**Background**
Army supply sections carry ammunition, water and food over the last few kilometres by hand, across mud, snow and broken ground and often in view of an enemy. They need a small battery-electric tracked robot that carries these loads while its driver stays under cover and steers by radio and video. This is the unarmed transport version.

**Goals**
- Carry 200 kg, in cases up to 300 mm wide, on a deck no higher than 500 mm.
- Weigh 250 kg empty.
- Drive with 6 kW in all. Reach 30 km/h empty on firm level ground.
- Laden: climb 30 degrees for short stretches, turn on the spot, and cover 10 km of level mud on one charge.
- Laden ground pressure below 8 kPa, with 80 mm free under the body when standing.
- Laden, give at least 30 mm over a stone anywhere along the tracks.
- Ford 300 mm of water.
- Show the driver the way ahead from at least 1.1 m above the ground.

**Constraints**
- Body 1,200 mm wide, shaft ends and screw heads apart; 1,350 mm over everything. Length at most 1,700 mm, height at most 1,500 mm.
- Nominal supply 51.2 V, to suit chargers already in service.
- A 50 mm tow ball to ISO 1103 at the rear, with the free space that the standard asks for.
- Hold on a 30 degree slope with the power off. Stop both tracks from either of two emergency buttons. A dead vehicle must still be towable.
- Mud, rain and knocks from stumps are normal. Belts must be changeable in a field workshop.
- 300 vehicles a year. The maker is a sheet-metal and welding shop; it welds by hand and has no dies for pressing large panels.

**Design reasoning**

**Weight on mud**

I start with the ground. I expect the vehicle to come out a little heavy, so I reckon with 263 kg plus the 200 kg load: 463 kg, or 4,540 N. At 8 kPa that needs 0.57 m² of belt on the ground. The length limit gives me about a metre of contact: 989 mm from the rear idler to the front road wheel. Two belts 250 mm wide would press with 9.2 kPa, which is too much. A snowmobile belt of 14 x 121 inches is 356 mm wide and gives 4,540 / (2 x 0.356 x 0.989) = 6.4 kPa. It is bought complete with cleats and drive lugs, so no belt mould is needed.

Two such belts in a 1,200 mm body leave a hull 400 mm wide, with 12 mm between hull and belt and 10 mm between belt and outer frame. One deck across the top would have to clear the hull's lid at 580 mm, above the 500 mm limit. So the load lies in two bays over the belts, at 430 mm, beside the hull. Each bay is 337 mm wide between lid flange and deck side. The deck panels are 2.28 mm aluminium: 6.8 kg for the pair, where steel of that gauge would weigh 20 kg.

**Torque, and two motors in a narrow hull**

The sprocket has ten teeth at 64 mm pitch, so its pitch radius is 102 mm. I take mud as 0.2 of the weight and slopes at 0.1.

- Level mud: 0.2 x 4,540 / 2 x 0.102 = 46 Nm a side.
- 30 degrees: (0.5 + 0.087) x 4,540 / 2 x 0.102 = 136 Nm a side.
- A turn on the spot: about 100 Nm, an estimate to be tested.

A 3 kW motor on each side gives 9.5 Nm rated and 21 Nm at the set current limit. One spur stage of 107 to 12 teeth at 97% turns that into 82 and about 180 Nm. Mud is inside the rating. The steep slope and the turn are above it, and so are for short times only. At 8,000 rpm the belt runs at 34.5 km/h.

From its mounting face each motor with its brake is 224 mm long, and the two faces are 276 mm apart. In line they would collide. So I clock the two gear cases differently: the right motor lies behind its shaft, the left one above, and they pass with 6 mm between them. The cases are the same milled aluminium part, with two oil ports: the one that takes the filler on one side takes the level plug on the other. The gears are case-hardened 16MnCr5. The wheel is overhung and tilts with its shaft, so the pinion's flanks are crowned by 0.04 mm.

The 30 mm shaft of 42CrMo4 is weakest at the gear, where two keyways leave a 22 mm core: 180 Nm gives 86 MPa of shear there. The gear's bending and the keyways' notches come on top, so fatigue there has still to be worked out. A 6206 bearing at the hull and a flange unit on the front post share the belt's peak load of 1,770 + 1,200 N, about 1.5 kN each; the gear's teeth add about 2.6 kN to the one at the hull. The sprockets are routed from polyethylene, and steel sleeves take the bolts' preload.

The spring-applied brake holds 20 x 8.92 = 178 Nm at the sprocket, against 116 Nm on the slope. A pull knob on the nose opens each brake for towing.

**Keeping belt and load steady**

Rigid rollers would be simpler, but give nothing over a stone. I use four trailing arms a side, each with a pair of wheels, a coil spring and a damper. Each wheel lifts 60 mm. By estimate the front ones stand at 26 mm when laden, which leaves 34. Each arm turns on a tube 367 mm long with a bush at either end, so the pin between hull and lower beam is loaded close to its supports.

The idler has no vertical spring. Its axle sits in a square tube that slides in another; an M16 screw pushes it through a spring of 25 N/mm, compressed by 48 mm. That is 1,200 N, or 600 N in each belt run. When all wheels rise they free about 29 mm of belt, and the idler follows by half of that, within its 16 mm of take-up.

At 4,800 road wheels and 1,200 idler wheels a year, moulds are worthwhile. The wheels are glass-filled PBT, which doesn't swell and loosen its bearings, with rubber vulcanised on.

**A hull from flat sheet**

Without pressing dies, the hull is one folded strip of 1.9 mm S355 between two flat sides that stand 4 mm proud at nose and tail, and 15 mm below the floor, as a weld land. Holes in the sides locate pivot sockets and outriggers, so the welder needs little measuring. The side frames are laser-cut posts and folded beams, bolted on, because the belts must come off sideways. The deck sides are slotted sheet with a tube rail; folded panels close the rear of both bays. Mudguards are 3 mm polypropylene, which gives when it is knocked.

A steel hoop carries a mast with the driving camera at about 1,330 mm and a second camera looking back. The data modem stands on the main lid, under a vacuum-formed ASA cover.

**Current, cables and heat**

The pack is 51.2 V and 100 Ah, 5.1 kWh. Each motor controller may draw 65 A; with 3 A for the rest that is 133 A, under the 150 A fuse. Both stop buttons lie in series with the contactor coil and the brakes, so either one cuts drive power and lets the brakes close. The main power cables run along the left wall and control cables along the right; mast and antenna cables enter through five glands.

The controllers sit on an aluminium plate bedded on the hull floor. A fan draws air through a filtered hood on the nose and a second hood lets it out. I estimate the air inside 26 K warmer at full power, still to be tested.

**Building and servicing it**

Hull and frames are welded and painted first. Gear cases, shafts and motors follow, then sprockets, arms and the slackened idlers. The belts are flexed on from the side, and the side frames with the outer bearings close them in. Next come the deck panels and, from above, the electrics; deck sides, hoop and lids are last. A belt change means taking off that side's frame with its outer bearing, and slackening one screw.

**What it meets, and what it doesn't**

- Payload 200 kg: carried in the laden sums above, as 100 kg on each deck; deck load to be tested. Deck at 430 mm and cases of 300 mm: met.
- Mass 250 kg: missed. The estimate is 263 kg, 5% over; battery, running gear and drives make up most of it. Saving 13 kg would mean a smaller pack and less range, so I ask the buyer to settle before release: will 263 kg do, plus what sprung idlers add?
- 6 kW at 51.2 V: met, with two 3 kW motors.
- 30 km/h empty: met by calculation. At that speed 6 kW leaves 700 N of pull, and firm ground asks about 260 N.
- 30 degrees laden: torque met for short stretches, 136 of 180 Nm; grip, and how long the motors bear the heat, to be tested. Holding there: brake torque met, 178 Nm against 116; grip to be tested.
- Turn on the spot: to be tested, above the continuous rating.
- 10 km of mud: 908 N over 10 km is 2.5 kWh, about 3.2 from the pack at 80%. Met by calculation.
- Ground pressure: met, 6.4 kPa on average.
- 80 mm underneath: met, about 109 mm at the front of the hull's skirt with the load centred. The 80 mm remain until the front wheels have risen 50 mm; whether a load far forward lifts them further must be worked out before release. With the front wheels on their stops it falls briefly to about 68 mm.
- 30 mm of give: 34 mm at the arms by estimate with the load centred, to be tested with it far forward; missed at the idlers. A blow of 6 kN there puts an estimated 190 MPa into spine and outriggers, to be tested. Before release the idlers must go on sprung arms that still give at least 30 mm when laden; their springs, the belt's tension over that travel and the clearance under the tail have to be worked out, and the arms add weight. The model doesn't have these arms yet: it still shows the idlers in their sliding tubes.
- 300 mm ford: the hoods' mouths stand at about 376 mm when laden, so the height is met; tightness is to be tested.
- Camera height: met, about 1,330 mm.
- Size: 1,200 mm over the frames, 1,224 over the shaft ends, about 1,546 long and 1,361 high. Met.
- Tow ball: met as drawn, with 66 mm free from its centre to the tail plate where the standard asks for 65. Hand welding can use up that 1 mm, so the ball's hole in its ledge must move back a few millimetres before release.
- Emergency stops and towing when dead: provided, to be tested.
- Belt change in the field: to be tested.
- Mud, rain and knocks from stumps: not shown yet; seals, belts and side frames need a trial in all three.

design.py (build123d, millimetres) builds the pieces and their assembly, and ends with product, the parts list, where each made piece names the folder of its shop programs. Its other words: bodies: what moves as one, the first standing still; joins: how the copies of a body hold; joints: a tree, each at 0 in the pose drawn; stops: copies that meet at the end of a range; loops: pins that close a linkage; couples: gears, screws, belts and cables; springs: their two ends; cables: drawn only; order: each copy with the way it comes from, and how far; show: about six seconds of the product at work; carries: the load of its use; yearly: how many are made in a year; spec: the ratings, loads, sizes and flows of such a product; drives: what moves each axis; tools: tool points with their payload; harnesses: wires and cables with their ends, holds and runs, cut to length. Part 1 of 4:

FILE: design.py
"""Remotely driven tracked carrier: a welded steel hull between two snowmobile belts, with a railed load deck.

x runs across to the right, y forward, z up. Lists of copies give the right side first.
"""

from functools import cache
from math import acos, asin, atan2, cos, degrees, dist, hypot, pi, radians, sin, tan

from build123d import *


RIGHT, LEFT = SIDES = (1, -1)
UP, DOWN, AHEAD, BACK = (0, 0, 1), (0, 0, -1), (0, 1, 0), (0, -1, 0)

# Sheet gauges, and the inside radius that each is bent to
THIN, FLOOR, SHEET, STOUT, PLATE, THICK, HEAVY = 1.52, 1.9, 2.28, 3.04, 4.76, 6.35, 9.53
BEND = {THIN: 1.6, FLOOR: 2, SHEET: 2.5, STOUT: 3.2}
MAT, FOAM = 3, 8
EDGE_BREAK = 0.3  # the chamfer on cut edges that a hand meets; too fine to draw

# Metric fasteners, by thread size
PITCH = {3: 0.5, 4: 0.7, 5: 0.8, 6: 1, 8: 1.25, 10: 1.5, 14: 2, 16: 2}
CLEAR = {3: 3.4, 4: 4.5, 5: 5.5, 6: 6.6, 8: 9, 10: 11, 14: 14.5, 16: 17}
FLATS = {4: 7, 5: 8, 6: 10, 8: 13, 10: 16, 14: 21, 16: 24}
HEX_HEAD = {6: 4, 8: 5.3, 10: 6.4, 14: 8.8, 16: 10}
CAP_HEAD = {3: (5.5, 2.5), 4: (7, 3), 5: (8.5, 4), 6: (10, 5), 8: (13, 6)}  # across, key
BUTTON_HEAD = {5: (9.5, 2.75, 3), 6: (10.5, 3.3, 4)}  # across, high, key
NUT_HEIGHT = {4: (3.2, 5), 5: (4.7, 6.2), 6: (5.2, 7), 10: (8.4, 11.4), 14: (12.8, 17), 16: (14.8, 19.6)}  # plain, with nylon insert
CLINCH = {4: (5.4, 7.9, 2), 5: (6.4, 8.7, 2), 6: (8.7, 11, 4)}  # hole, body, height
RIVET_NUT = {6: (9, 12), 10: (13, 17)}  # hole, length
STANDOFF, NYLON_WASHER, WHEEL_WASHER = (8.7, 8), (6.4, 12, 1.6), (17, 28, 2.5)
SEAL_WASHER = {6: (6.7, 11, 1), 8: (8.7, 14, 1), 10: (10.7, 16, 1.5)}  # bore, outside, thickness
SUNK_HEAD, PANEL_NUT, END_THREAD = 13.4, 5, 28
RELIEF = (13, 4)  # DIN 76 groove behind an M16 thread

# Hull
HULL_X = 200
HULL_IN = HULL_X - FLOOR
FLOOR_Z, RIM_Z, NOSE_Y, STEP_Y = 155, 536, 710, -345
TAIL, KNUCKLE = (-678, 483), (-725, 280)
HULL_LINE = [TAIL, KNUCKLE, (-615, FLOOR_Z), (650, FLOOR_Z), (NOSE_Y, 215), (NOSE_Y, RIM_Z)]
SKIRT_Z, WELD_LAND = 140, 4
STEP_HEIGHT = 40
FLOOR_RAIL = (19.05, 19.05, 1.5)
FLOOR_RAIL_X, FLOOR_RAIL_Y = 140, (-605, 45)
FLOOR_TOP = FLOOR_Z + FLOOR
RAIL_TOP = FLOOR_TOP + FLOOR_RAIL[1]
TOW_DEPTH, TOW_SIDE, TOW_BALL_Y, TOW_BALL = 82, 35, 56, 50  # ISO 1103 ball, with 65 free round its centre
GUSSET_X, GUSSET_REACH, GUSSET_TOE = 35, 70, 6
DRAIN_Y, DRAIN_BOSS = 58, (22, 10)
WINDOW_PLAY = 0.3  # the hull sides locate the tubes and sockets that are welded to them

# Main lid: a pan on a flat flange. Both lids are screwed down onto standoffs, which leave their foam gaskets 28% squeezed
LID_TOP, LID_X, LID_Y, LID_FLANGE = 580, 203, (STEP_Y, 712), 28
LID_LENGTH, LID_MIDDLE = LID_Y[1] - LID_Y[0], sum(LID_Y) / 2
LID_SEAT, SQUEEZED = RIM_Z + STANDOFF[1], STANDOFF[1] - SHEET
GASKET_INSET, GROMMET = 1.5, (23, 32, 36, 2.5)  # bore, waist, flange, its thickness
RIM_SIZE = (2 * (LID_X + LID_FLANGE), LID_LENGTH + 2 * LID_FLANGE)
RIM_OPENING = (378, LID_LENGTH - 30)
LID_SCREWS = [(s * (LID_X + 15), 165 * k) for s in SIDES for k in range(-3, 4)] + [(125 * s, e * (LID_LENGTH / 2 + 15)) for e in SIDES for s in SIDES]
WING_SCREW = (24, 3, 32)  # span, thickness, height: the two rearmost

# Rear lid: it slopes down to the tail; its sizes are measured in that slope
REAR_SLOPE = 6
REAR = Pos(0, *TAIL) * Rot(REAR_SLOPE, 0, 0)
REAR_RUN = (STEP_Y - TAIL[0]) / cos(radians(REAR_SLOPE))
REAR_LID_X, REAR_LID_Y, REAR_LID_SIDE = 209, (-8, 298), 24
REAR_APRON, REAR_APRON_ANGLE = 76, 71
REAR_OPENING, REAR_OPENING_Y = (338, 236), 150
REAR_EYES, REAR_SCREWS = [(s * 184, 45) for s in SIDES], [(x, 283) for x in (184, 62, -62, -184)]
ANTENNA_AT, ANTENNA_BASE, ANTENNA_HEIGHT = (-135, 160), 100, 178

# Deck and side frames
HALF_WIDTH, DECK_Z, DECK_Y = 600, 430, (-684, 720)
FRAME_X, FRAME_TOP = HALF_WIDTH - STOUT, DECK_Z - SHEET
CROSS = (31.75, 31.75, 1.6)
CROSS_Y, CROSS_Z = (DECK_Y[0] + CROSS[0] / 2, 62, 684), FRAME_TOP - CROSS[1] / 2
TOP_BEAM = (25.4, 50.8, 1.6)
TOP_BEAM_X, TOP_BEAM_Z = FRAME_X - TOP_BEAM[0] / 2, FRAME_TOP - TOP_BEAM[1] / 2
CROSS_HALF = FRAME_X - TOP_BEAM[0]
LEDGE, LEDGE_Y, LEDGE_HOLES = (46, 20, 520), (-255, 373), (-240, -80, 80, 240)
DECK_IN, DECK_SCREW_X = 205, (290, 500)
BEAM_Z, BEAM_Y, BEAM_FLANGE = (140, 232), (-640, 562), 19
BEAM_WEB = FRAME_X - SHEET
POST_TOP = FRAME_TOP - 3
REAR_POST = [(-648, POST_TOP, 8), (-662, 305, 20), (-750, 258, 20), (-750, 190, 20), (-700, 132, 20), (-516, 132, 20), (-496, 152, 10), (-496, POST_TOP, 8)]
MIDDLE_POST = [(-10, POST_TOP, 8), (-10, 185, 8), (146, 185, 8), (146, POST_TOP, 8)]
FRONT_POST = [(565, POST_TOP, 8), (545, 355, 20), (485, 190, 6), (570, 190, 10), (590, 172, 10), (634, 172, 15), (690, 280, 30), (718, POST_TOP, 8)]
POST_BOLTS = {"rear": (-615, -542), "middle": (30, 100), "front": (630, 692)}

# Deck sides and rails
BOARD_X, BOARD_TOP, BOARD_LOW = 568, 556, 514
BOARD_Y, BOARD_STEP = (-622, 718), -442
SLOT, SLOT_Z, SLOT_Y = (134, 36, 14), 530, [-301 + 207 * k for k in range(5)]
SIDE_RAIL, SIDE_RAIL_Y = (19.05, 1.2), (-402, 620)
BRACKET, BRACKET_Y = (27, 44, 36), (-598, -242, 315, 551)
BOARD_HOLES = [(y, DECK_Z + 9) for y in BRACKET_Y]  # they hold the blank on the router, and lie between the brackets' cheeks
FRONT_RAIL, FRONT_RAIL_X, FRONT_RAIL_Z, FRONT_RAIL_BEND = (12.7, 1.5), 255, 548, 32
RAIL_FOOT = (66, 28)
TOE_BOARD = (335, 45)
STAY, STAY_FOOT, STAY_RISE, STAY_LEAN, STAY_RUN, STAY_BEND, STAY_TIP = (15.875, 1.5), (-425, 490), 105, 48, 322, 48, 14
STAY_BOLT = (STAY_FOOT[0] - (STAY_RUN - STAY_TIP) * sin(radians(STAY_LEAN)), STAY_FOOT[1] + STAY_RISE + (STAY_RUN - STAY_TIP) * cos(radians(STAY_LEAN)))
STAY_PLUG = 12.7
ROD, ROD_BEND = 6.35, 10
LOOP, LOOP_AT = (76, 24), (650, 492)

# Mudguards and upright panels
GUARD_X, GUARD_WIDTH, GUARD_SHEET, GUARD_STRIP, GUARD_SCREWS = 403, 382, 3, 24, (-160, 0, 160)
GUARD_LINE = [(0, 15), (0, -18, 6), (-92, -108, 150), (-110, -257)]  # from the screws
PANEL, PANEL_Z, PANEL_Y = (318, 50, 394), 492, DECK_Y[0] - 1
PANEL_X = BOARD_X + THIN - PANEL[0] / 2
FOOT = (PANEL[0] - 2 * THIN, 46, 155)
FOOT_SCREWS, PANEL_BOLT_Z, PANEL_BOLT_Y = (-120, -40, 40, 120), (512, 568), 32

# Hoop and mast
HOOP, HOOP_X, HOOP_Y = (19.05, 31.75, 1.5), 231, -594
HOOP_SHOULDER, HOOP_TOP, HOOP_BAR, HOOP_MITRE = 865, 956, 835, 22.5
HOOP_CORNER = HOOP_X - (HOOP_TOP - HOOP_SHOULDER)
HOOP_FOOT, HOOP_SCREWS, HOOP_LEDGE = (34, 96), (-36, 36), 112
PANEL_TIE = 32
LEG_LENGTH, SLANT_LENGTH = HOOP_SHOULDER - DECK_Z - THICK, (HOOP_TOP - HOOP_SHOULDER) / sin(radians(45))
KNEE, KNEE_LENGTH = (12.7, 12.7, 1.5), 76
HOOP_PLATE = [(0, 0), (0, -112, 4), (108, -112, 4), (122, -98, 4), (130, 0)]
WHIP_AT, WHIP_LEAN, WHIP_LENGTH, WHIP_BASE, WHIP_TAB = (-158, -560, 938), 6, 215, 56, (26, 34)
MAST, MAST_Z = (25.4, 25.4, 1.5), (822, 1312)
SLEEVE, SLEEVE_HOLE, SLEEVE_LENGTH = (9.525, 1.5), 9.8, HOOP[1] - HOOP[2] + MAST[1] - MAST[2]
MAST_Y = HOOP_Y + (HOOP[1] + MAST[1]) / 2
HEAD, HEAD_WALL, HEAD_SOCKET, HEAD_BOLTS = (84, 72, 38), 3, 94, [-14 - 23 * k for k in range(4)]
CAP_HEIGHT, CAP_SKIRT, PRINT_PLAY = 16, (2, 5), 0.7
HEAD_SCREWS = [(x * 34, y * 28) for x in SIDES for y in SIDES]
CAMERA, LENS = 26, 14
CAMERA_SCREW_Y, REAR_CAMERA_Y = 6, -42
HEAD_CAMERA, RECEIVER_AT, RECEIVER = (-14, 19), (18, 2), (30, 36, 16)
HEAD_CABLES = [(-21, 15), (21, 15)]
CLAMP_Z, CLAMP, CLAMP_BOLTS = 1022, (42, 72, 36), (9, 27)

# Rounded housing on the main lid
PLINTH, PLINTH_Y = (396, 410, 24), 215
PLINTH_TOP = LID_TOP + PLINTH[2]
HOUSING_Y, HOUSING, HOUSING_WALL, HOUSING_DRAFT = 235, (364, 296, 268), 2.7, 3
HOUSING_SHOULDER, HOUSING_INSET, HOUSING_ROUND, HOUSING_BRIM = 212, 62, (38, 32), (388, 342)
HOUSING_SCREWS = [(x * 120, y * 161) for x in SIDES for y in SIDES]
PLINTH_EYES = [(s * 176, 36) for s in SIDES]
MODEM_SCREWS, MODEM_NECK, MODEM_DROP = [(x * 30, y * 30) for x in SIDES for y in SIDES], 24, 34

# Belt: snowmobile track, 14 x 121 inch, 2.52 inch pitch
TRACK_X, TRACK_WIDTH, TRACK_PITCH, TRACK_LINKS = 390, 356, 64, 48
BAND, CLEAT = 7, (16, 7, 25)  # root, tip, height
CLEAT_ROWS = [((-168, 18), 150), ((-168, -50, 68), 100)]  # where the cleats of each row start, and their width
LUG, LUG_WIDTH, LUG_X = (28, 12, 16), 30, 98
TYRE_SQUEEZE = 1
BELT_FLOOR = CLEAT[2] + BAND - TYRE_SQUEEZE
SAG = (-160, 297, 4000)  # the circle that the upper run sags along: its lowest point and radius

# Road wheels and their arms
WHEEL_R, IDLER_R, WHEEL_WIDTH, TYRE, WHEEL_X = 65, 125, 30, 8, 65
WHEEL_WEB, WHEEL_BOSS, WHEEL_DRAFT = 3.2, 54, 1
WHEEL_HUB = {WHEEL_R: (23, 41.2), IDLER_R: (WHEEL_WIDTH, 47)}  # width, mouth behind the lip
WHEEL_SPOKES = {WHEEL_R: (6, 19), IDLER_R: (12, 28)}  # number, depth: they take the side push of the belt's lugs
WHEEL_CORE, WHEEL_LIP, RIM_RIB = 46.2, 41, (3, 2)
WEB_ROUND = WHEEL_WEB / 2
WHEEL_BEARING, WHEEL_CLIP = (20, 28.6, 47, 14), (49.5, 1.75, 1.85)  # 6204: bore, race, outside, width; DIN 472 groove, ring, width
PIVOT_Y = [540 - 200 * k for k in range(4)]
ARM, ARM_DROOP, ARM_LIFT, FORK = 115, 35, 32, 52
WHEEL_Z = BELT_FLOOR + WHEEL_R
PIVOT_Z, ARM_REACH = WHEEL_Z + ARM * sin(radians(ARM_DROOP)), ARM * cos(radians(ARM_DROOP))
PIVOTS = [(y, PIVOT_Z) for y in PIVOT_Y]
SOCKET, SOCKET_FLOOR, SOCKET_PILOT = (31, 20), 3, (6, 1.5)
CROSS_PIN, CROSS_PIN_Z, PIN_SLOT = (5, 30), 8, (5.3, 8)
PIVOT, PIVOT_PLAY, PIN_BORE, PIN_LENGTH = 20, 0.08, 12, BEAM_WEB - HULL_X - SOCKET_FLOOR - 1
PIVOT_TUBE, PIVOT_TUBE_LENGTH = (28.575, 2.4), 367
BUSH, BUSH_BORE = (25, 25, 28, 3), 20.2  # seat, length, flange, its thickness; the bore leaves room to close in and to swell
PIVOT_TUBE_X = (HULL_X + SOCKET[1] + BEAM_WEB - PIVOT_TUBE_LENGTH) / 2
AXLE, AXLE_HOLE, AXLE_HALF, AXLE_LAND, AXLE_RELIEF = 25.4, 25.6, 98, 3, 3
LEVER, LEVER_CRANK = 70, 23  # the lower eye hangs below the arm's line, so that the spring gains leverage as the wheel rises, yet clears the belt's front ramp
ARM_WINDOW, ARM_WINDOW_AT = (54, 16, 7), (ARM / 2, 1)
SHOCK_LENGTH, SHOCK_LEAN, SHOCK_HOLE = 170, 19, 10.4
SHOCK_SLEEVE, SHOCK_EYE, SHOCK_COLLAR, SHOCK_SEATS, BUMP_STOP = (15.875, 2.7), (26, 20), 22, (38, 152), (28, 12)
SHOCK_SLEEVE_LENGTH = FORK - 0.5  # it slips into the painted fork
SHOCK_EYE_SPAN = SHOCK_SLEEVE_LENGTH - 0.8  # over the collars: the eye stays free when the fork is drawn shut
DAMPER_ROD, BUMP_STOP_Z = 10, SHOCK_SEATS[1] - 3 - BUMP_STOP[1]
SPRING = {"wire": 7, "outer": 49, "active_coils": 7, "free_length": 125, "fitted_length": SHOCK_SEATS[1] - SHOCK_SEATS[0]}
SPRING_PILOT = SPRING["outer"] - 2 * SPRING["wire"] - 1
SHOCK_LOW, SHOCK_RISEN = ((-LEVER * cos(a), PIVOT_Z - LEVER * sin(a)) for a in (radians(ARM_DROOP + LEVER_CRANK - lift) for lift in (0, ARM_LIFT)))
SHOCK_TOP = (SHOCK_LOW[0] - SHOCK_LENGTH * sin(radians(SHOCK_LEAN)), SHOCK_LOW[1] + SHOCK_LENGTH * cos(radians(SHOCK_LEAN)))
SHOCK_STROKE = SHOCK_LENGTH - dist(SHOCK_TOP, SHOCK_RISEN)
SPINE_X, SPINE_Y, SPINE_TOP, SPINE_TIP, SPINE_KNEE = FORK / 2 + FLOOR, (-385, 470), 281, 245, (-200, 192)
SLIDE_PAD, SLIDE_Y, SLIDE_SCREWS, SLIDE_WEAR = (6.35, 44.45, 110), [y - 165 for y in PIVOT_Y], (-40, 40), 1

# Idler and its tensioner
IDLER_Y, IDLER_Z = -543, BELT_FLOOR + IDLER_R
IDLER_TRAVEL, TAKE_UP = (-20, 50), (-16, 2)  # by the screw; and from there by the spring
GUIDE, GUIDE_Y = (50.8, 50.8, 2.7), (-470, -240)
SLIDER, SLIDER_Y = (44.45, 44.45, 3), (-567, -300)
OUTRIGGER, OUTRIGGER_X = (38.1, 38.1, 2.1), HULL_IN - 2
OUTRIGGERS = [(y, IDLER_Z + (GUIDE[1] + OUTRIGGER[1]) / 2) for y in (-345, -262)] + [(PIVOT_Y[1], 206)]
OUTRIGGER_LENGTH = BEAM_WEB - HEAVY - OUTRIGGER_X
TENSION_NUT, NUT_Y, NUT_THREAD, NUT_FLAT = (38, 40), -319, 24, 17.5
TENSION_SCREW, TENSION_COLLAR, TENSION_HEX, DISC_SPRING = (-125, 44), (28, 8), (10, 12), (16.3, 31.5, 1.5)
STOP_Y, STOP_SLOT, SPRING_SEAT = NUT_Y - 32, 14, 38
SEAT_Y = IDLER_Y + AXLE / 2 + PLATE
TENSION_SPRING = {"wire": 6, "outer": 37, "active_coils": 18, "free_length": 215, "fitted_length": NUT_Y - TENSION_NUT[1] - SEAT_Y}

# Track drive
DRIVE_Y, DRIVE_Z, SPROCKET_TEETH = 610, 258, 10
PITCH_R = SPROCKET_TEETH * TRACK_PITCH / (2 * pi)
SPROCKET_R, SPROCKET_WIDTH, SPROCKET_PLAY, SPROCKET_BOLTS = PITCH_R - BAND / 2, 25, 1.5, (35, 5)
HUB, HUB_FLANGE, HUB_STEPS, SPROCKET_SLEEVE, SPROCKET_HOLE = 48, 88, (14, 23, 46), (12.7, 2.1), 12.6
SHAFT, SHAFT_X, SEAL_LAND = 30, (152, 612), 35
KEY, KEY_DEPTH, HUB_KEY, GEAR_KEY = (8, 7), 4, 40, 32  # DIN 6885
MODULE, PINION_TEETH, GEAR_TEETH, SHIFT, BACKLASH = 1.5, 12, 107, 0.4, 0.08
CENTRES, RATIO = MODULE * (PINION_TEETH + GEAR_TEETH) / 2, GEAR_TEETH / PINION_TEETH
CLOCK = {RIGHT: 198, LEFT: 90}  # the right motor lies behind its shaft and the left one above, so that they pass each other
CASE_X, CASE_R, CASE_WALL, CASE_FLOOR, CASE_DEPTH = HULL_IN - STOUT, (95, 69), 12, 12, 47
BIG_END, SMALL_END = (r - CASE_WALL / 2 for r in CASE_R)  # the screws stand in the middle of the wall, outside the motor's O-ring
CASE_BOLTS = [(x + r * cos(radians(a)), r * sin(radians(a))) for x, r, angles in ((0, BIG_END, (75, 145, -145, -75)), (CENTRES, SMALL_END, (60, -60))) for a in angles]
CASE_DOWELS, DOWEL = [(BIG_END * cos(radians(a)), BIG_END * sin(radians(a))) for a in (100, -100)], (5, 16)
CASE_GASKET = (0.6, 0.5)  # free, squeezed
OIL_PORTS, OIL_PORT_Z, OIL_THREAD = [(0, CASE_R[0], 120), (CENTRES, CASE_R[1], 0)], 30, (10, 1)  # centre, radius, angle; on either side one is on top and one at the oil level
CARRIER_RING, CARRIER_RING_X, MOTOR_RING = (69.5, 1.5), 190, (110, 2)  # O-rings: bore, cord
CARRIER, CARRIER_FLANGE, CARRIER_NOSE, CARRIER_BOLT_R = 72, (112, 8), 17, 46
CARRIER_HOLE = CARRIER + 1  # in hull side and doubler: the O-ring passes their cut edges untouched
RING_LEAD_IN = (2, 18, 0.5)  # ISO 3601-2: length, angle, radius of its edges
CARRIER_LAND, CARRIER_GASKET = (76, 1.2), 1.5  # the land bears on the hull, and leaves the gasket 20% squeezed
CARRIER_BOLTS = [(CARRIER_BOLT_R * cos(radians(a)), CARRIER_BOLT_R * sin(radians(a))) for a in range(45, 360, 90)]
SHAFT_BEARING, SHAFT_CLIP, BEARING_X = (30, 42, 62, 16), (65, 2, 2.15), 188  # 6206; DIN 472
SEAL, SEAL_X = (SEAL_LAND, 52, 7), 206  # DIN 3760
GEAR_X, GEAR_FACE, GEAR_HUB, GEAR_BORE, GEAR_HOLES, SCREW_RECESS = SHAFT_X[0] - 0.5, 18, 50, SHAFT - 0.02, (50, 6, 40), (22, 5.5)
PINION_X, PINION_FACE, PINION_SHANK = 150, 21, (15, 34)
CROWN = 0.04  # off each flank at the ends of the pinion's teeth: the overhung wheel tilts with its shaft
MOTOR_X, MOTOR, MOTOR_PILOT, BRAKE = CASE_X - CASE_DEPTH - CASE_GASKET[1] - HEAVY, (138, 185), 80, (104, 38)  # IEC B14 face C120
MOTOR_SHAFT, MOTOR_KEY, MOTOR_KEY_DEPTH, MOTOR_BOX, BRAKE_BOX = 30, (5, 5, 28), 3, 77, (58, -26)
MOTOR_TAIL = (17, BRAKE[1] + 1)  # second shaft end: diameter, length
MOTOR_BOLTS = [(50 * cos(radians(a)), 50 * sin(radians(a))) for a in range(45, 360, 90)]
LEAD_TURN = {s: CLOCK[s] - 90 * s for s in SIDES}
FLANGE_UNIT, FLANGE_RACE, RACE_SCREW = (117, 80, 13, 31, 38), 44, 35.5  # UCFL206: holes, width, foot, housing, inner ring

# Battery and electrics
BATTERY, BATTERY_Y, TRAY_HEIGHT = (320, 350, 250), -145, 30
TRAY_WINDOW, TRAY_FLARE, UNIT_FOOT = (220, 250), (8, 12), 6
BATTERY_PEG, BATTERY_PEG_AT = (20, 14), [(0, 148)]  # the pack seats one way round only
BATTERY_Z = RAIL_TOP + THIN + MAT
BATTERY_TOP = BATTERY_Z + BATTERY[2]
BATTERY_POLES, BATTERY_PORTS = {"+": (-60, 145), "-": (30, 145)}, {"charge": (-120, 145), "data": (120, 145)}
STRAP, STRAP_Y, STRAP_BOLT_X, STRAP_LUG = (374, 40, 20), (-240, -70), 177, (33, 30, 36)
SPREADER, SPREADER_Y = (344, 345), 260
SPREADER_STUDS = [(s * 161, y) for s in SIDES for y in (-158, 0, 158)] + [(0, 80)]
POST_COLLAR, POST_LENGTH, LUG_PALM = 4, {6: 16, 8: 20}, 3
SHELF, SHELF_Y, SHELF_SCREWS = (330, 196), -515, (-78, 86)
CONTROLLER, CONTROLLER_AT = (130, 180, 55), (85, 338)
CONTROLLER_SCREWS = [(x * 55, y * 82) for x in SIDES for y in SIDES]
SUPPLY_POLES, PHASE_POLES, POLE_Z, POLE_Y = (-25, 25), (-30, 0, 30), 40, 78
CONTROLLER_PORTS = [(-48, 0), (48, 0), (-30, -50)]
CONTACTOR_AT, CONTACTOR_SCREWS = (20, 134), [(0, -36), (0, 36)]
CONTACTOR_HEIGHT, CONTACTOR_POLES = 58, [(-15, 0), (15, 0)]
FUSE_AT, FUSE_SCREWS = (-112, 160), [(0, -52), (0, 52)]
FUSE_HEIGHT, FUSE_POLES = 24, [(0, -31), (0, 31)]
ISOLATOR_X, CHARGE_X, SWITCH_Z = -160, 36, 482  # on the nose, under the lid's rim
RELEASE_X, RELEASE_Z, RELEASE_NECK, RELEASE_DEPTH = 73, 265, 16, 30
BUTTONS_AT, BUTTON_GUARD = [(140, -250), (-100, 640)], (66, 34, 2)  # on the main lid, above the load; the collar: across, high, wall
FAN, FAN_X, OUTLET_X, AIR_HOLE = (92, 38), -60, 131, 86
FAN_SCREWS = [(x * 41.25, z * 41.25) for x in SIDES for z in SIDES]
HOOD, HOOD_LIP, AIR_FILTER = (124, 28, 126), 8, 12
ISOLATOR_NECK, CHARGE_NECK, BUTTON_NECK = 22, 22, 22  # IEC 60947-5 panel hole
ISOLATOR_DEPTH, ISOLATOR_POLES, PANEL_DEPTH = 32, [(-17, 0), (17, 0)], 30
GLAND_Y, GLAND_Z, OUTSIDE_CABLE = [-520 + 32 * k for k in range(5)], 456, 5
RADIO, RADIO_AT, RADIO_SCREWS = (70, 150, 36), (-92, -515), [(x * 25, y * 82) for x in SIDES for y in SIDES]
RADIO_PORTS = [(-18, y) for y in range(-30, 61, 30)] + [(18, 60)]
RADIO_LINK = (18, -15)
CONVERTER, CONVERTER_AT, CONVERTER_SCREWS = (50, 90, 32), (-20, -540), [(0, -52), (0, 52)]
PCB, PCB_AT, PCB_MOUNT = (110, 90, 1.6), (88, -525), (8, 10)
PCB_HOLES = [(x * 50, y * 39) for x in SIDES for y in SIDES]
PLUG_ROW, PLUG_X = PCB[1] / 2 - 9, {"J1": -6, "J2": 7, "J3": -40, "J4": -24}  # first pins of the Micro-Fit 3.0 sockets
PLUG_PEGS = [(PLUG_X[ref] + x, PLUG_ROW + 4.32) for ref, x in (("J1", 1.5), ("J2", 2.16), ("J2", 30.86), ("J3", 3), ("J4", 2.16), ("J4", 6.86))]
PCB_COVER, PCB_COVER_SCREWS = (120, 100, 40, 16), [(x * 70, y * 35) for x in SIDES for y in SIDES]
TIE_BAR, TIE_BAR_AT = (460, 10, 14), (-130, 240)
SHORT_TIE_BAR, FLOOR_TIE_Y, RIGHT_TIE_AT, LEFT_TIE_AT = 250, 446, (290, 330), (215, 322)
POWER_TIE_AT = (320, 495)

# Cargo on the right deck
CARGO, CARGO_X, CARGO_Y = (150, 190, 100), 410, (20, 270, 520)


# ---------------------------------------------------------------- sketches

def path(points, closed=False):
    """A wire through corners (x, y) or (x, y, radius)."""
    corners, edges, marks = [Vector(p[0], p[1]) for p in points], [], []
    for k, (p, at) in enumerate(zip(points, corners)):
        if len(p) < 3 or not p[2]:
            marks.append([at])
            continue
        a, b = (corners[k - 1] - at).normalized(), (corners[(k + 1) % len(points)] - at).normalized()
        half = acos(a.dot(b)) / 2
        marks.append([at + a * (p[2] / tan(half)), at + (a + b).normalized() * (p[2] / sin(half) - p[2]), at + b * (p[2] / tan(half))])
    for k, mark in enumerate(marks):
        if len(mark) == 3:
            edges.append(Edge.make_three_point_arc(*mark))
        if closed or k + 1 < len(marks):
            edges.append(Edge.make_line(mark[-1], marks[(k + 1) % len(marks)][0]))
    return Wire(edges)


def outline(points):
    """The face inside corners (x, y) or (x, y, radius), looking up."""
    turning = sum(a[0] * b[1] - b[0] * a[1] for a, b in zip(points, [*points[1:], points[0]]))
    return Face(path(points if turning > 0 else points[::-1], closed=True))


def folded(points, t, side=1):
    """The section of a bent sheet. One face runs through the points, and the metal lies to its left (1) or right (-1)."""
    ways = [(Vector(*b[:2]) - Vector(*a[:2])).normalized() for a, b in zip(points, points[1:])]
    near, far = [], []
    for p, a, b in zip(points, [ways[0], *ways], [*ways, ways[-1]]):
        across = Vector(-(a + b).Y, (a + b).X) * (side * t / (1 + a.dot(b)))
        r, turn = p[2] if len(p) > 2 else BEND.get(t), a.cross(b).Z * side
        radii = (0, 0) if abs(turn) < 1e-9 else (r + t, r) if turn > 0 else (r, r + t)
        near.append((p[0], p[1], radii[0]))
        far.append((p[0] + across.X, p[1] + across.Y, radii[1]))
    return outline(near + far[::-1])


def half_section(points):
    """The section of a round piece, from corners (diameter, z)."""
    return Plane.XZ * outline([(p[0] / 2, *p[1:]) for p in points])


def sleeve(bore, outside, z0, z1, edge=0.5):
    """The section of a ring or a plug, with broken edges."""
    inside = [(bore + 2 * edge, z1), (bore, z1 - edge), (bore, z0 + edge), (bore + 2 * edge, z0)] if bore else [(0, z1), (0, z0)]
    return half_section([(outside - 2 * edge, z0), (outside, z0 + edge), (outside, z1 - edge), (outside - 2 * edge, z1), *inside])


def oblong(w, h, r=0):
    return outline([(-w / 2, -h / 2, r), (w / 2, -h / 2, r), (w / 2, h / 2, r), (-w / 2, h / 2, r)])


def box_tube(w, h, wall):
    return Face(oblong(w, h, 2 * wall).outer_wire(), [oblong(w - 2 * wall, h - 2 * wall, wall).outer_wire()])


def round_tube(d, wall=0):
    return Face(Wire.make_circle(d / 2), [Wire.make_circle(d / 2 - wall)] if wall else [])


def pear(r0, r1, length):
    """Two circles on the x axis and the tangents between them."""
    a = acos((r0 - r1) / length)
    p, q = (r0 * cos(a), r0 * sin(a)), (length + r1 * cos(a), r1 * sin(a))
    return Face(Wire([Edge.make_three_point_arc(p, (-r0, 0), (p[0], -p[1])), Edge.make_line((p[0], -p[1]), (q[0], -q[1])),
                      Edge.make_three_point_arc((q[0], -q[1]), (length + r1, 0), q), Edge.make_line(q, p)]))


def round_about(*circles):
    """The face inside a string that is led counterclockwise round circles (x, y, radius)."""
    pairs = list(zip(circles, circles[1:] + circles[:1]))
    normals = [atan2(b[1] - a[1], b[0] - a[0]) - pi / 2 - asin((b[2] - a[2]) / dist(a[:2], b[:2])) for a, b in pairs]
    spot, edges = lambda c, a: (c[0] + c[2] * cos(a), c[1] + c[2] * sin(a)), []
    for k, (a, b) in enumerate(pairs):
        start, end = normals[k - 1], normals[k]
        edges += [Edge.make_three_point_arc(spot(a, start), spot(a, start + (end - start) % (2 * pi) / 2), spot(a, end)), Edge.make_line(spot(a, end), spot(b, end))]
    return Face(Wire(edges))


def spur(teeth, shift, eased=0):
    """An involute gear of 20 degrees, with a tooth on the x axis; each flank may be eased."""
    pitch = MODULE * teeth / 2
    base, root, tip = pitch * cos(radians(20)), pitch + (shift - 1.25) * MODULE, pitch + (shift + 1) * MODULE
    involute = lambda r: tan(acos(base / r)) - acos(base / r)
    half = lambda r: ((pi / 2 + 2 * shift * tan(radians(20))) * MODULE - BACKLASH - 2 * eased) / (2 * pitch) + involute(pitch) - involute(max(r, base))
    polar = lambda r, a: Vector(r * cos(a), r * sin(a))
    low = max(base, root)
    radii, edges = [low + (tip - low) * (k / 5) ** 1.5 for k in range(6)], []
    for k in range(teeth):
        a, step = 2 * pi * k / teeth, 2 * pi / teeth
        for way in SIDES:
            edges.append(Edge.make_spline([polar(r, a + way * half(r)) for r in radii]))
            if root < base:
                edges.append(Edge.make_line(polar(root, a + way * half(root)), polar(base, a + way * half(base))))
        edges.append(Edge.make_three_point_arc(polar(tip, a - half(tip)), polar(tip, a), polar(tip, a + half(tip))))
        edges.append(Edge.make_three_point_arc(polar(root, a + half(root)), polar(root, a + step / 2), polar(root, a + step - half(root))))
    return Face(Wire(edges))


# ---------------------------------------------------------------- features

def holes(d, points, plane=Plane.XY, depth=None):
    """Holes square to a plane: right through, or to that depth on each side of it."""
    with Locations(plane), Locations(*points):
        Hole(d / 2, depth)


def pad(x, y, z, mode=Mode.ADD):
    """A block between two values of each coordinate."""
    with Locations((sum(x) / 2, sum(y) / 2, sum(z) / 2)):
        Box(abs(x[1] - x[0]), abs(y[1] - y[0]), abs(z[1] - z[0]), mode=mode)


def boss(d, z0, z1, points=((0, 0),), plane=Plane.XY, mode=Mode.ADD):
    """Cylinders between two heights over a plane."""
    with Locations(plane.offset((z0 + z1) / 2)), Locations(*points):
        Cylinder(d / 2, abs(z1 - z0), mode=mode)


def hexagon(flats, z0, z1, mode=Mode.ADD):
    r = flats / 2 / cos(pi / 6)
    extrude(Plane.XY.offset(z0) * outline([(r * cos(k * pi / 3), r * sin(k * pi / 3)) for k in range(6)]), z1 - z0, mode=mode)


def bent(points, d, wall=0, plane=Plane.XY):
    """Rod or tube along corners (x, y, radius)."""
    line = plane * path(points)
    sweep(Plane(line @ 0, z_dir=line % 0) * round_tube(d, wall), line)


def mitre(z, angle, keep):
    """A saw cut through the axis at z, which rises along x."""
    split(bisect_by=Plane((0, 0, z), z_dir=(-sin(radians(angle)), 0, cos(radians(angle)))), keep=keep)


def pan(x, y, high, t):
    """Four walls folded down to z = 0, outside at +-x and +-y; they are lengthened until they meet at the corners."""
    channel, corner = lambda w: folded([(-w, 0), (-w, high), (w, high), (w, 0)], t, -1), t + BEND[t]
    extrude(Plane.XZ * channel(x), y - corner, both=True)
    extrude(Plane.YZ * channel(y), x - corner, both=True)
    for sx in SIDES:
        for sy in SIDES:
            pad((sx * (x - t), sx * x), (sy * (y - 10), sy * (y - t / 2)), (0, high - corner))
            pad((sx * (x - 10), sx * (x - t - 0.4)), (sy * (y - t), sy * y), (0, high - corner))


def around(at, points):
    return [(at[0] + x, at[1] + y) for x, y in points]


def key_seat(wide, length, floor, z, turn=0):
    """A keyway along z, with round ends; its floor lies so far from the axis."""
    with BuildSketch(Plane.YZ.rotated((0, 0, turn)).offset(floor)) as seat, Locations((0, z)):
        SlotOverall(length, wide, rotation=90)
    extrude(seat.sketch, wide, mode=Mode.SUBTRACT)


def clocked(side, points):
    """Points of a gear case, as (y, z) on the hull's side."""
    c, s = cos(radians(CLOCK[side])), sin(radians(CLOCK[side]))
    return [(DRIVE_Y + u * c - v * s, DRIVE_Z + u * s + v * c) for u, v in points]


# ---------------------------------------------------------------- hull

def make_hull_floor():
    with BuildPart() as p:
        extrude(Plane.YZ * folded(HULL_LINE, FLOOR), HULL_IN, both=True)
        holes(DRAIN_BOSS[0] + 0.3, [(0, DRAIN_Y)], Plane.XY.offset(FLOOR_Z), 10)
        holes(6, around((0, SPREADER_Y), SPREADER_STUDS), Plane.XY.offset(FLOOR_Z), 10)
        nose = Plane.XZ.offset(-NOSE_Y)
        holes(ISOLATOR_NECK + 0.4, [(ISOLATOR_X, SWITCH_Z)], nose, 10)
        holes(CHARGE_NECK + 0.4, [(CHARGE_X, SWITCH_Z)], nose, 10)
        holes(RELEASE_NECK + 0.3, [(s * RELEASE_X, RELEASE_Z) for s in SIDES], nose, 10)
        holes(AIR_HOLE, [(FAN_X, SWITCH_Z), (OUTLET_X, SWITCH_Z)], nose, 10)
        holes(CLINCH[4][0], around((FAN_X, SWITCH_Z), FAN_SCREWS), nose, 10)
    return p.part


def hull_side(side):
    land, step_z = WELD_LAND, TAIL[1] + REAR_RUN * sin(radians(REAR_SLOPE))
    edge = [(TAIL[0] - land, TAIL[1] - land * tan(radians(REAR_SLOPE))), (KNUCKLE[0] - land, KNUCKLE[1], 8), (-607, SKIRT_Z, 8), (641, SKIRT_Z, 8),
            (NOSE_Y + land, 213, 8), (NOSE_Y + land, RIM_Z), (STEP_Y, RIM_Z), (STEP_Y, step_z)]
    with BuildPart() as p:
        extrude(Plane.YZ * outline(edge), FLOOR / 2, both=True)
        for (w, h, wall), spots in ((CROSS, [(y, CROSS_Z) for y in CROSS_Y]), (OUTRIGGER, OUTRIGGERS)):
            extrude([Plane.YZ * Pos(at) * oblong(w + WINDOW_PLAY, h + WINDOW_PLAY, 2 * wall) for at in spots], FLOOR, both=True, mode=Mode.SUBTRACT)
        holes(SOCKET_PILOT[0] + WINDOW_PLAY, PIVOTS, Plane.YZ)
        holes(CARRIER_HOLE, [(DRIVE_Y, DRIVE_Z)], Plane.YZ)
        holes(CLEAR[8], clocked(side, CARRIER_BOLTS), Plane.YZ)
        holes(CLEAR[6], clocked(side, CASE_BOLTS), Plane.YZ)
        if side == LEFT:
            holes(16.3, [(y, GLAND_Z) for y in GLAND_Y], Plane.YZ)
    return p.part


def make_right_hull_side():
    return hull_side(RIGHT)


def make_left_hull_side():
    return hull_side(LEFT)


def make_doubler():
    with BuildPart() as p:
        extrude(pear(CASE_R[0] + 2, CASE_R[1] + 2, CENTRES), STOUT)
        holes(CARRIER_HOLE, [(0, 0)])
        holes(60, [(CENTRES, 0)])
        holes(CLEAR[8], CARRIER_BOLTS)
        holes(CLEAR[6], CASE_BOLTS)
    return p.part


def make_step_plate():
    with BuildPart() as p:
        extrude(oblong(2 * HULL_IN, STEP_HEIGHT), SHEET)
    return p.part


def main_ring(t, hole, inset=0):
    with BuildPart() as p:
        extrude(oblong(RIM_SIZE[0] - 2 * inset, RIM_SIZE[1] - 2 * inset, 6), t)
        extrude(oblong(RIM_OPENING[0] + 2 * inset, RIM_OPENING[1] + 2 * inset, 12), t, mode=Mode.SUBTRACT)
        holes(hole, LID_SCREWS)
    return p.part


def make_main_rim():
    return main_ring(SHEET, STANDOFF[0])


def make_main_gasket():
    return main_ring(FOAM, STANDOFF[0] + 0.3, GASKET_INSET)


def make_lid_flange():
    return main_ring(SHEET, 7)


def rear_ring(t, hole, front, inset=0):
    x, back = HULL_X + WELD_LAND - inset, inset - WELD_LAND
    with BuildPart() as p:
        extrude(outline([(-x, back, 3), (x, back, 3), (x, front - inset, 3), (-x, front - inset, 3)]), t)
        extrude(Pos(0, REAR_OPENING_Y) * oblong(REAR_OPENING[0] + 2 * inset, REAR_OPENING[1] + 2 * inset, 6), t, mode=Mode.SUBTRACT)
        holes(hole, REAR_EYES + REAR_SCREWS)
    return p.part


def make_rear_rim():
    return rear_ring(SHEET, STANDOFF[0], REAR_RUN)


def make_rear_gasket():
    return rear_ring(FOAM, STANDOFF[0] + 0.3, REAR_LID_Y[1], GASKET_INSET)


def make_main_lid():
    """Its corners are welded shut when it is welded to its flange."""
    with BuildPart() as p:
        pan(LID_X, LID_LENGTH / 2, LID_TOP - LID_SEAT - SHEET, FLOOR)
        holes(GROMMET[1], [(0, HOUSING_Y - LID_MIDDLE)])
        holes(BUTTON_NECK + 0.4, around((0, -LID_MIDDLE), BUTTONS_AT))
    return p.part


def make_rear_lid():
    x, (back, front), a = REAR_LID_X, REAR_LID_Y, radians(REAR_APRON_ANGLE)
    with BuildPart() as p:
        extrude(Plane.YZ * folded([(back - REAR_APRON * cos(a), THIN - REAR_APRON * sin(a)), (back, THIN), (front, THIN)], THIN, -1), x - THIN - BEND[THIN], both=True)
        extrude(Plane.XZ.offset(-front) * folded([(-x, -REAR_LID_SIDE), (-x, THIN), (x, THIN), (x, -REAR_LID_SIDE)], THIN, -1), front - back - (THIN + BEND[THIN]) * tan(a / 2))
        holes(7, REAR_EYES + REAR_SCREWS)
    return p.part


TOW_AT = min(path([TAIL, (*KNUCKLE, FLOOR + BEND[FLOOR]), HULL_LINE[2]]).positions([k / 4000 for k in range(4000)]), key=lambda v: v.X)


def make_tow_ledge():
    with BuildPart() as p:
        extrude(outline([(-HULL_IN, 0), (-HULL_IN, -TOW_SIDE, 10), (0, -TOW_DEPTH - 4, 200), (HULL_IN, -TOW_SIDE, 10), (HULL_IN, 0)]), THICK)
        holes(CLEAR[16], [(0, -TOW_BALL_Y)])
    return p.part


def make_tow_gusset():
    """It leads the ball's moment down the tail plate to the floor's bend."""
    knuckle, bend, z = Vector(KNUCKLE), Vector(HULL_LINE[2]), TOW_AT.Y - THICK / 2
    way = (bend - knuckle).normalized() * GUSSET_TOE
    on_plate = [knuckle + way, bend - way, bend - way + Vector(way.Y, -way.X)]
    edge = [(TOW_AT.X - GUSSET_REACH, z - GUSSET_TOE), (TOW_AT.X - GUSSET_REACH, z), (TOW_AT.X - GUSSET_TOE, z), *[(v.X, v.Y) for v in on_plate]]
    with BuildPart() as p:
        extrude(Plane.YZ * outline(edge), STOUT / 2, both=True)
    return p.part


def make_drain_boss():
    with BuildPart() as p:
        revolve(sleeve(10, DRAIN_BOSS[0], 0, DRAIN_BOSS[1]))
    return p.part


def make_air_hood():
    """It stands on the nose, open at the bottom, where a lip keeps the filter in; the lid's rim is its roof."""
    (wide, deep, high), corner = HOOD, THIN + BEND[THIN]
    with BuildPart() as p:
        extrude(Plane.XY.offset(corner) * folded([(-wide / 2, 0), (-wide / 2, deep), (wide / 2, deep), (wide / 2, 0)], THIN, -1), high - corner)
        extrude(Plane.YZ * folded([(deep, high), (deep, 0), (deep - HOOD_LIP, 0)], THIN, -1), wide / 2 - corner, both=True)
    return p.part


def make_air_filter():
    """Coarse open-cell foam, squeezed past the hood's lip; it is pulled out to be washed."""
    with BuildPart() as p:
        extrude(oblong(HOOD[0] - 2 * THIN + 1, HOOD[1] - THIN + 1, 2), AIR_FILTER)
    return p.part


FLOOR_RAIL_HOLES = [SHELF_Y + y for y in SHELF_SCREWS]


def make_floor_rail():
    with BuildPart() as p:
        extrude(Plane.XZ.offset(-FLOOR_RAIL_Y[1]) * box_tube(*FLOOR_RAIL), FLOOR_RAIL_Y[1] - FLOOR_RAIL_Y[0])
        holes(RIVET_NUT[6][0], [(0, y) for y in FLOOR_RAIL_HOLES], Plane.XY.offset(FLOOR_RAIL[1] / 2), 5)
    return p.part


def tie_bar(length):
    (_, high, wide), foot = TIE_BAR, 22
    x = length / 2
    with BuildPart() as p:
        extrude(Plane.XZ * folded([(-x - high - foot, 0), (-x - high, 0), (-x, high), (x, high), (x + high, 0), (x + high + foot, 0)], THIN), wide / 2, both=True)
    return p.part


def make_tie_bar():
    return tie_bar(TIE_BAR[0])


def make_short_tie_bar():
    return tie_bar(SHORT_TIE_BAR)


# ---------------------------------------------------------------- deck and side frames

def cross_member(top, rear):
    with BuildPart() as p:
        extrude(Plane.YZ * box_tube(*CROSS), CROSS_HALF, both=True)
        holes(RIVET_NUT[6][0], [(s * x, 0) for s in SIDES for x in top], Plane.XY.offset(CROSS[1] / 2), 5)
        if rear:
            holes(RIVET_NUT[6][0], [(s * x, 0) for s in SIDES for x in rear], Plane.XZ.offset(CROSS[0] / 2), 5)
    return p.part


def make_cross_member():
    return cross_member(DECK_SCREW_X, [])


def make_rear_cross_member():
    return cross_member([PANEL_X + x for x in FOOT_SCREWS], [GUARD_X + x for x in GUARD_SCREWS])


def make_right_top_beam():
    with BuildPart() as p:
        extrude(Plane.XZ.offset(-DECK_Y[1]) * box_tube(*TOP_BEAM), DECK_Y[1] - DECK_Y[0])
        holes(RIVET_NUT[6][0], [(0, y) for y in BRACKET_Y], Plane.XY.offset(TOP_BEAM[1] / 2), 5)
        holes(RIVET_NUT[10][0], [(y, 0) for pair in POST_BOLTS.values() for y in pair], Plane.YZ.offset(TOP_BEAM[0] / 2), 5)
    return p.part


def make_left_top_beam():
    return mirror(make_right_top_beam(), Plane.YZ)


def make_deck_ledge():
    with BuildPart() as p:
        extrude(Plane.XZ * folded([(0, -LEDGE[1]), (0, 0), (LEDGE[0], 0)], THIN, -1), LEDGE[2] / 2, both=True)
        holes(CLINCH[6][0], [(HOOP_X - HULL_X, y) for y in LEDGE_HOLES])
    return p.part


def make_hoop_ledge():
    with BuildPart() as p:
        extrude(outline([(0, -HOOP_LEDGE / 2), (LEDGE[0], -HOOP_LEDGE / 2, 8), (LEDGE[0], HOOP_LEDGE / 2, 8), (0, HOOP_LEDGE / 2)]), THICK)
        holes(6, [(HOOP_X - HULL_X, y) for y in HOOP_SCREWS])
    return p.part


HOOP_SPOTS = [(HOOP_X, HOOP_Y + y) for y in HOOP_SCREWS]
LEDGE_SPOTS = [(HOOP_X, y + dy) for y in LEDGE_Y for dy in LEDGE_HOLES]
CROSS_SPOTS = [(x, y) for y in CROSS_Y[1:] for x in DECK_SCREW_X]
BRACKET_SPOTS = [(TOP_BEAM_X, y) for y in BRACKET_Y]
FOOT_SPOTS = [(PANEL_X + x, CROSS_Y[0]) for x in FOOT_SCREWS]


def make_deck_panel():
    with BuildPart() as p:
        extrude(outline([(DECK_IN, DECK_Y[0], 3), (FRAME_X, DECK_Y[0], 3), (FRAME_X, DECK_Y[1], 3), (DECK_IN, DECK_Y[1], 3)]), SHEET / 2, both=True)
        holes(7, HOOP_SPOTS + LEDGE_SPOTS + CROSS_SPOTS + BRACKET_SPOTS + FOOT_SPOTS)
    return p.part


LOW_EYES, TOP_EYES = ([(y + eye[0], eye[1]) for y in PIVOT_Y] for eye in (SHOCK_LOW, SHOCK_TOP))


def make_right_lower_beam():
    with BuildPart() as p:
        channel = folded([(-BEAM_FLANGE, BEAM_Z[0]), (0, BEAM_Z[0]), (0, BEAM_Z[1]), (-BEAM_FLANGE, BEAM_Z[1])], SHEET)
        extrude(Plane.XZ.offset(-BEAM_Y[1]) * channel, BEAM_Y[1] - BEAM_Y[0])
        holes(CLEAR[14], PIVOTS, Plane.YZ)
        holes(CLEAR[10], OUTRIGGERS, Plane.YZ)
    return p.part


def make_left_lower_beam():
    return mirror(make_right_lower_beam(), Plane.YZ)


def post(edge, bolts, t=SHEET):
    extrude(Plane.YZ * outline(edge), t / 2, both=True)
    holes(CLEAR[10], [(y, TOP_BEAM_Z) for y in bolts], Plane.YZ)


def make_rear_post():
    with BuildPart() as p:
        post(REAR_POST, POST_BOLTS["rear"])
    return p.part


def make_middle_post():
    with BuildPart() as p:
        post(MIDDLE_POST, POST_BOLTS["middle"])
    return p.part


FLANGE_BOLTS = [(DRIVE_Y, DRIVE_Z + e * FLANGE_UNIT[0] / 2) for e in SIDES]


def make_front_post():
    with BuildPart() as p:
        post(FRONT_POST, POST_BOLTS["front"], STOUT)
        holes(SHAFT + 4, [(DRIVE_Y, DRIVE_Z)], Plane.YZ)
        holes(CLEAR[14], FLANGE_BOLTS, Plane.YZ)
    return p.part


def make_deck_side():
    (back, front), step = BOARD_Y, BOARD_STEP
    with BuildPart() as p:
        edge = [(back, DECK_Z), (front, DECK_Z), (front, BOARD_TOP, 16), (step, BOARD_TOP, 6), (step, BOARD_LOW, 10), (back, BOARD_LOW, 6)]
        extrude(Plane.YZ * outline(edge), THIN / 2, both=True)
        for y in SLOT_Y:
            extrude(Plane.YZ * Pos(y, SLOT_Z) * oblong(*SLOT), THIN, both=True, mode=Mode.SUBTRACT)
        holes(CLEAR[4], BOARD_HOLES, Plane.YZ)
    return p.part


def make_side_rail():
    with BuildPart() as p:
        extrude(round_tube(*SIDE_RAIL), SIDE_RAIL_Y[1] - SIDE_RAIL_Y[0])
    return p.part


def make_side_bracket():
    deep, wide, high = BRACKET
    with BuildPart() as p:
        extrude(Plane.YZ * folded([(-wide / 2, high), (-wide / 2, 0), (wide / 2, 0), (wide / 2, high)], STOUT), deep)
        extrude(Plane.XZ * outline([(6, high), (deep, 14), (deep, high)]), wide, both=True, mode=Mode.SUBTRACT)
        holes(7, [(TOP_BEAM_X - BOARD_X - THIN, 0)])
    return p.part

FRONT_RAIL_LINE = [(0, 0), (0, FRONT_RAIL_Z - DECK_Z - STOUT, FRONT_RAIL_BEND), (BOARD_X - FRONT_RAIL_X, FRONT_RAIL_Z - DECK_Z - STOUT)]
LOOP_LINE = [(-LOOP[0] / 2, 0), (-LOOP[0] / 2, LOOP[1], ROD_BEND), (LOOP[0] / 2, LOOP[1], ROD_BEND), (LOOP[0] / 2, 0)]
STAY_LINE = [(0, 0), (0, STAY_RISE, STAY_BEND), (-STAY_RUN * sin(radians(STAY_LEAN)), STAY_RISE + STAY_RUN * cos(radians(STAY_LEAN)))]


def make_front_rail():
    with BuildPart() as p:
        bent(FRONT_RAIL_LINE, *FRONT_RAIL, Plane.XZ)
    return p.part


def make_toe_board():
    """It keeps low loads from sliding out under the front rail."""
    with BuildPart() as p:
        extrude(oblong(*TOE_BOARD, 3), THIN)
    return p.part


def make_rail_foot():
    reach = DECK_SCREW_X[0] - FRONT_RAIL_X
    with BuildPart() as p:
        extrude(Pos(reach / 2, 0) * oblong(*RAIL_FOOT, 6), STOUT)
        holes(7, [(reach, 0), (0, 0)])
    return p.part


def make_panel_stay():
    with BuildPart() as p:
        bent(STAY_LINE, *STAY, Plane.YZ)
        holes(CLEAR[6], [(STAY_BOLT[0] - STAY_FOOT[0], STAY_BOLT[1] - STAY_FOOT[1])], Plane.YZ)
    return p.part


def make_stay_plug():
    """It shuts the stay's end, and gives the screw solid metal to clamp."""
    with BuildPart() as p:
        boss(STAY_PLUG, -STAY_TIP, STAY_TIP)
        holes(CLEAR[6], [(0, 0)], Plane.YZ)
    return p.part


def make_lashing_loop():
    with BuildPart() as p:
        bent(LOOP_LINE, ROD, plane=Plane.XZ)
    return p.part


def make_mudguard():
    """Plastic sheet: it gives when it is knocked."""
    with BuildPart() as p:
        extrude(Plane.YZ * folded(GUARD_LINE, GUARD_SHEET, -1), GUARD_WIDTH / 2, both=True)
        holes(7, [(x, 0) for x in GUARD_SCREWS], Plane.XZ)
    return p.part


def make_guard_strip():
    with BuildPart() as p:
        extrude(oblong(GUARD_WIDTH, GUARD_STRIP, 4), SHEET)
        holes(7, [(x, 0) for x in GUARD_SCREWS])
    return p.part


def make_upright_panel():
    (wide, deep, high), corner = PANEL, THIN + BEND[THIN]
    with BuildPart() as p:
        extrude(folded([(-wide / 2, deep), (-wide / 2, 0), (wide / 2, 0), (wide / 2, deep)], THIN), high - corner)
        extrude(Plane.YZ * folded([(0, 0), (0, high), (deep, high)], THIN, -1), wide / 2 - corner, both=True)
        holes(7, [(PANEL_BOLT_Y, z - PANEL_Z) for z in PANEL_BOLT_Z] + [(STAY_BOLT[0] - PANEL_Y, STAY_BOLT[1] - PANEL_Z)], Plane.YZ)
    return p.part


def make_panel_foot():
    (wide, deep, high), corner = FOOT, THIN + BEND[THIN]
    with BuildPart() as p:
        extrude(Plane.XY.offset(corner) * folded([(-wide / 2, deep), (-wide / 2, 0), (wide / 2, 0), (wide / 2, deep)], THIN), high - corner)
        extrude(Plane.YZ * folded([(0, high), (0, 0), (deep - 14, 0)], THIN), wide / 2 - corner, both=True)
        holes(7, [(PANEL_BOLT_Y - THIN, z - DECK_Z) for z in PANEL_BOLT_Z], Plane.YZ)
        holes(7, [(x, CROSS_Y[0] - PANEL_Y - THIN) for x in FOOT_SCREWS])
    return p.part


# ---------------------------------------------------------------- hoop, mast and housing

def mitred(section, length, start, end):
    """A tube along z, centred, whose ends lean in toward +x."""
    extrude(box_tube(*section), length / 2 + section[0], both=True)
    mitre(-length / 2, start, Keep.TOP)
    mitre(length / 2, -end, Keep.BOTTOM)


def make_hoop_leg():
    with BuildPart() as p:
        mitred(HOOP, LEG_LENGTH, 0, HOOP_MITRE)
    return p.part


def make_hoop_slant():
    with BuildPart() as p:
        mitred(HOOP, SLANT_LENGTH, HOOP_MITRE, HOOP_MITRE)
    return p.part


def make_hoop_top():
    with BuildPart() as p:
        mitred(HOOP, 2 * HOOP_CORNER, HOOP_MITRE, HOOP_MITRE)
        holes(CLEAR[6], [(0, 0)], Plane.XZ)
        holes(SLEEVE_HOLE, [(0, 0)], Plane.XZ.offset(-HOOP[1] / 2), 5)
    return p.part


def make_hoop_crossbar():
    with BuildPart() as p:
        extrude(box_tube(*HOOP), HOOP_X - HOOP[0] / 2, both=True)
        holes(CLEAR[6], [(0, 0)], Plane.XZ)
        holes(SLEEVE_HOLE, [(0, 0)], Plane.XZ.offset(-HOOP[1] / 2), 5)
    return p.part


def make_hoop_knee():
    with BuildPart() as p:
        mitred(KNEE, KNEE_LENGTH, 45, 45)
    return p.part


def make_hoop_plate():
    with BuildPart() as p:
        extrude(Plane.XZ * outline(HOOP_PLATE), THIN)
    return p.part


def make_hoop_foot():
    with BuildPart() as p:
        extrude(oblong(*HOOP_FOOT, 6), THICK)
        holes(7, [(0, y) for y in (*HOOP_SCREWS, 0)])
    return p.part


def make_panel_tie():
    """A joggled tab from the hoop's leg to the upright panel's inner flange."""
    leg, flange, bolt, half = HOOP_X + HOOP[0] / 2, PANEL_X - PANEL[0] / 2 - STOUT, PANEL_Y + PANEL_BOLT_Y, PANEL_TIE / 2
    with BuildPart() as p:
        extrude(folded([(leg, HOOP_Y + HOOP[1] / 3), (leg, HOOP_Y - HOOP[1] / 2), (flange, bolt + half), (flange, bolt - half)], STOUT), half, both=True)
        holes(7, [(bolt, 0)], Plane.YZ.offset(flange))
    return p.part


def make_whip_tab():
    reach = WHIP_AT[1] - HOOP_Y - HOOP[1] / 2
    with BuildPart() as p:
        x, y = WHIP_TAB[0] / 2, WHIP_TAB[1] - reach
        extrude(outline([(-x, -reach), (x, -reach), (x, y, 8), (-x, y, 8)]), SHEET)
        holes(10.4, [(0, 0)])
    return p.part


def make_mast():
    with BuildPart() as p:
        extrude(Plane.XY.offset(MAST_Z[0]) * box_tube(*MAST), MAST_Z[1] - MAST_Z[0])
        holes(CLEAR[6], [(0, HOOP_BAR), (0, HOOP_TOP)], Plane.XZ, MAST[0])
        holes(SLEEVE_HOLE, [(0, HOOP_BAR), (0, HOOP_TOP)], Plane.XZ.offset(MAST[1] / 2), 5)
        holes(CLEAR[5], [(0, MAST_Z[1] + z) for z in HEAD_BOLTS] + [(0, CLAMP_Z + z) for z in CLAMP_BOLTS], Plane.YZ, MAST[0])
    return p.part


def make_mast_sleeve():
    """It locates the mast on the hoop, and keeps the screw from crushing both tubes."""
    with BuildPart() as p:
        extrude(round_tube(*SLEEVE), SLEEVE_LENGTH)
    return p.part


MAST_POCKET = MAST[0] + PRINT_PLAY
HEAD_NECK = MAST_POCKET + 2 * HEAD_WALL


def make_mast_head():
    wide, deep, high = HEAD
    with BuildPart() as p:
        extrude(oblong(wide, deep, 10), high)
        extrude(Plane.XY.offset(HEAD_WALL) * oblong(wide - 2 * HEAD_WALL, deep - 2 * HEAD_WALL, 7), high, mode=Mode.SUBTRACT)
        boss(11, HEAD_WALL, high, HEAD_SCREWS)
        holes(2.3, HEAD_SCREWS, Plane.XY.offset(high), 14)
        extrude(oblong(HEAD_NECK, HEAD_NECK, 5), -HEAD_SOCKET)
        extrude(oblong(MAST_POCKET, MAST_POCKET, 2), -HEAD_SOCKET, mode=Mode.SUBTRACT)
        holes(CLEAR[5], [(0, z) for z in HEAD_BOLTS], Plane.YZ)
        holes(LENS + 0.6, [(HEAD_CAMERA[0], HEAD_WALL + CAMERA / 2)], Plane.XZ.offset(-deep / 2), 5)
        holes(9.5, HEAD_CABLES, depth=5)
        holes(CLEAR[4], [(HEAD_CAMERA[0], HEAD_CAMERA[1] + CAMERA_SCREW_Y)], depth=5)
    return p.part


def make_mast_cap():
    """Its skirt sheds rain past the head's rim. Camera and receiver are potted with their leads, so the head holds no contact, and drains through its floor."""
    (wall, skirt), top = CAP_SKIRT, CAP_HEIGHT - CAP_SKIRT[1]
    rim = lambda grow: oblong(HEAD[0] + 2 * grow, HEAD[1] + 2 * grow, 10 + grow)
    with BuildPart() as p:
        extrude(Plane.XY.offset(-skirt) * rim(PRINT_PLAY / 2 + wall), CAP_HEIGHT)
        fillet(p.edges().group_by(Axis.Z)[-1], 5)
        extrude(rim(PRINT_PLAY / 2), -skirt, mode=Mode.SUBTRACT)
        for wall_x, wall_y in ((HEAD_WALL, 15), (15, HEAD_WALL)):
            extrude(oblong(HEAD[0] - 2 * wall_x, HEAD[1] - 2 * wall_y, 2), top - HEAD_WALL, mode=Mode.SUBTRACT)
        holes(3.2, HEAD_SCREWS)
        holes(6.5, HEAD_SCREWS, Plane.XY.offset(top), top - 3)
    return p.part


def make_camera_clamp():
    wide, deep, high = CLAMP
    with BuildPart() as p:
        extrude(Plane.YZ * outline([(18, 0), (18, high, 4), (18 - deep, high, 6), (18 - deep, 0)]), wide / 2, both=True)
        extrude(oblong(MAST_POCKET, MAST_POCKET, 2), high, mode=Mode.SUBTRACT)
        holes(CLEAR[5], [(0, z) for z in CLAMP_BOLTS], Plane.YZ)
        holes(CLEAR[4], [(0, REAR_CAMERA_Y)])
        holes(8.5, [(0, REAR_CAMERA_Y)], Plane.XY.offset(high), high - 6)
    return p.part


def make_plinth():
    with BuildPart() as p:
        pan(PLINTH[0] / 2, PLINTH[1] / 2, PLINTH[2], SHEET)
        holes(CLINCH[5][0], [(u, v + HOUSING_Y - PLINTH_Y) for u, v in HOUSING_SCREWS + MODEM_SCREWS])
        holes(CLINCH[6][0], [(u, v - PLINTH_Y) for u, v in PLINTH_EYES])
        holes(MODEM_NECK + 1, [(0, HOUSING_Y - PLINTH_Y)])
    return p.part
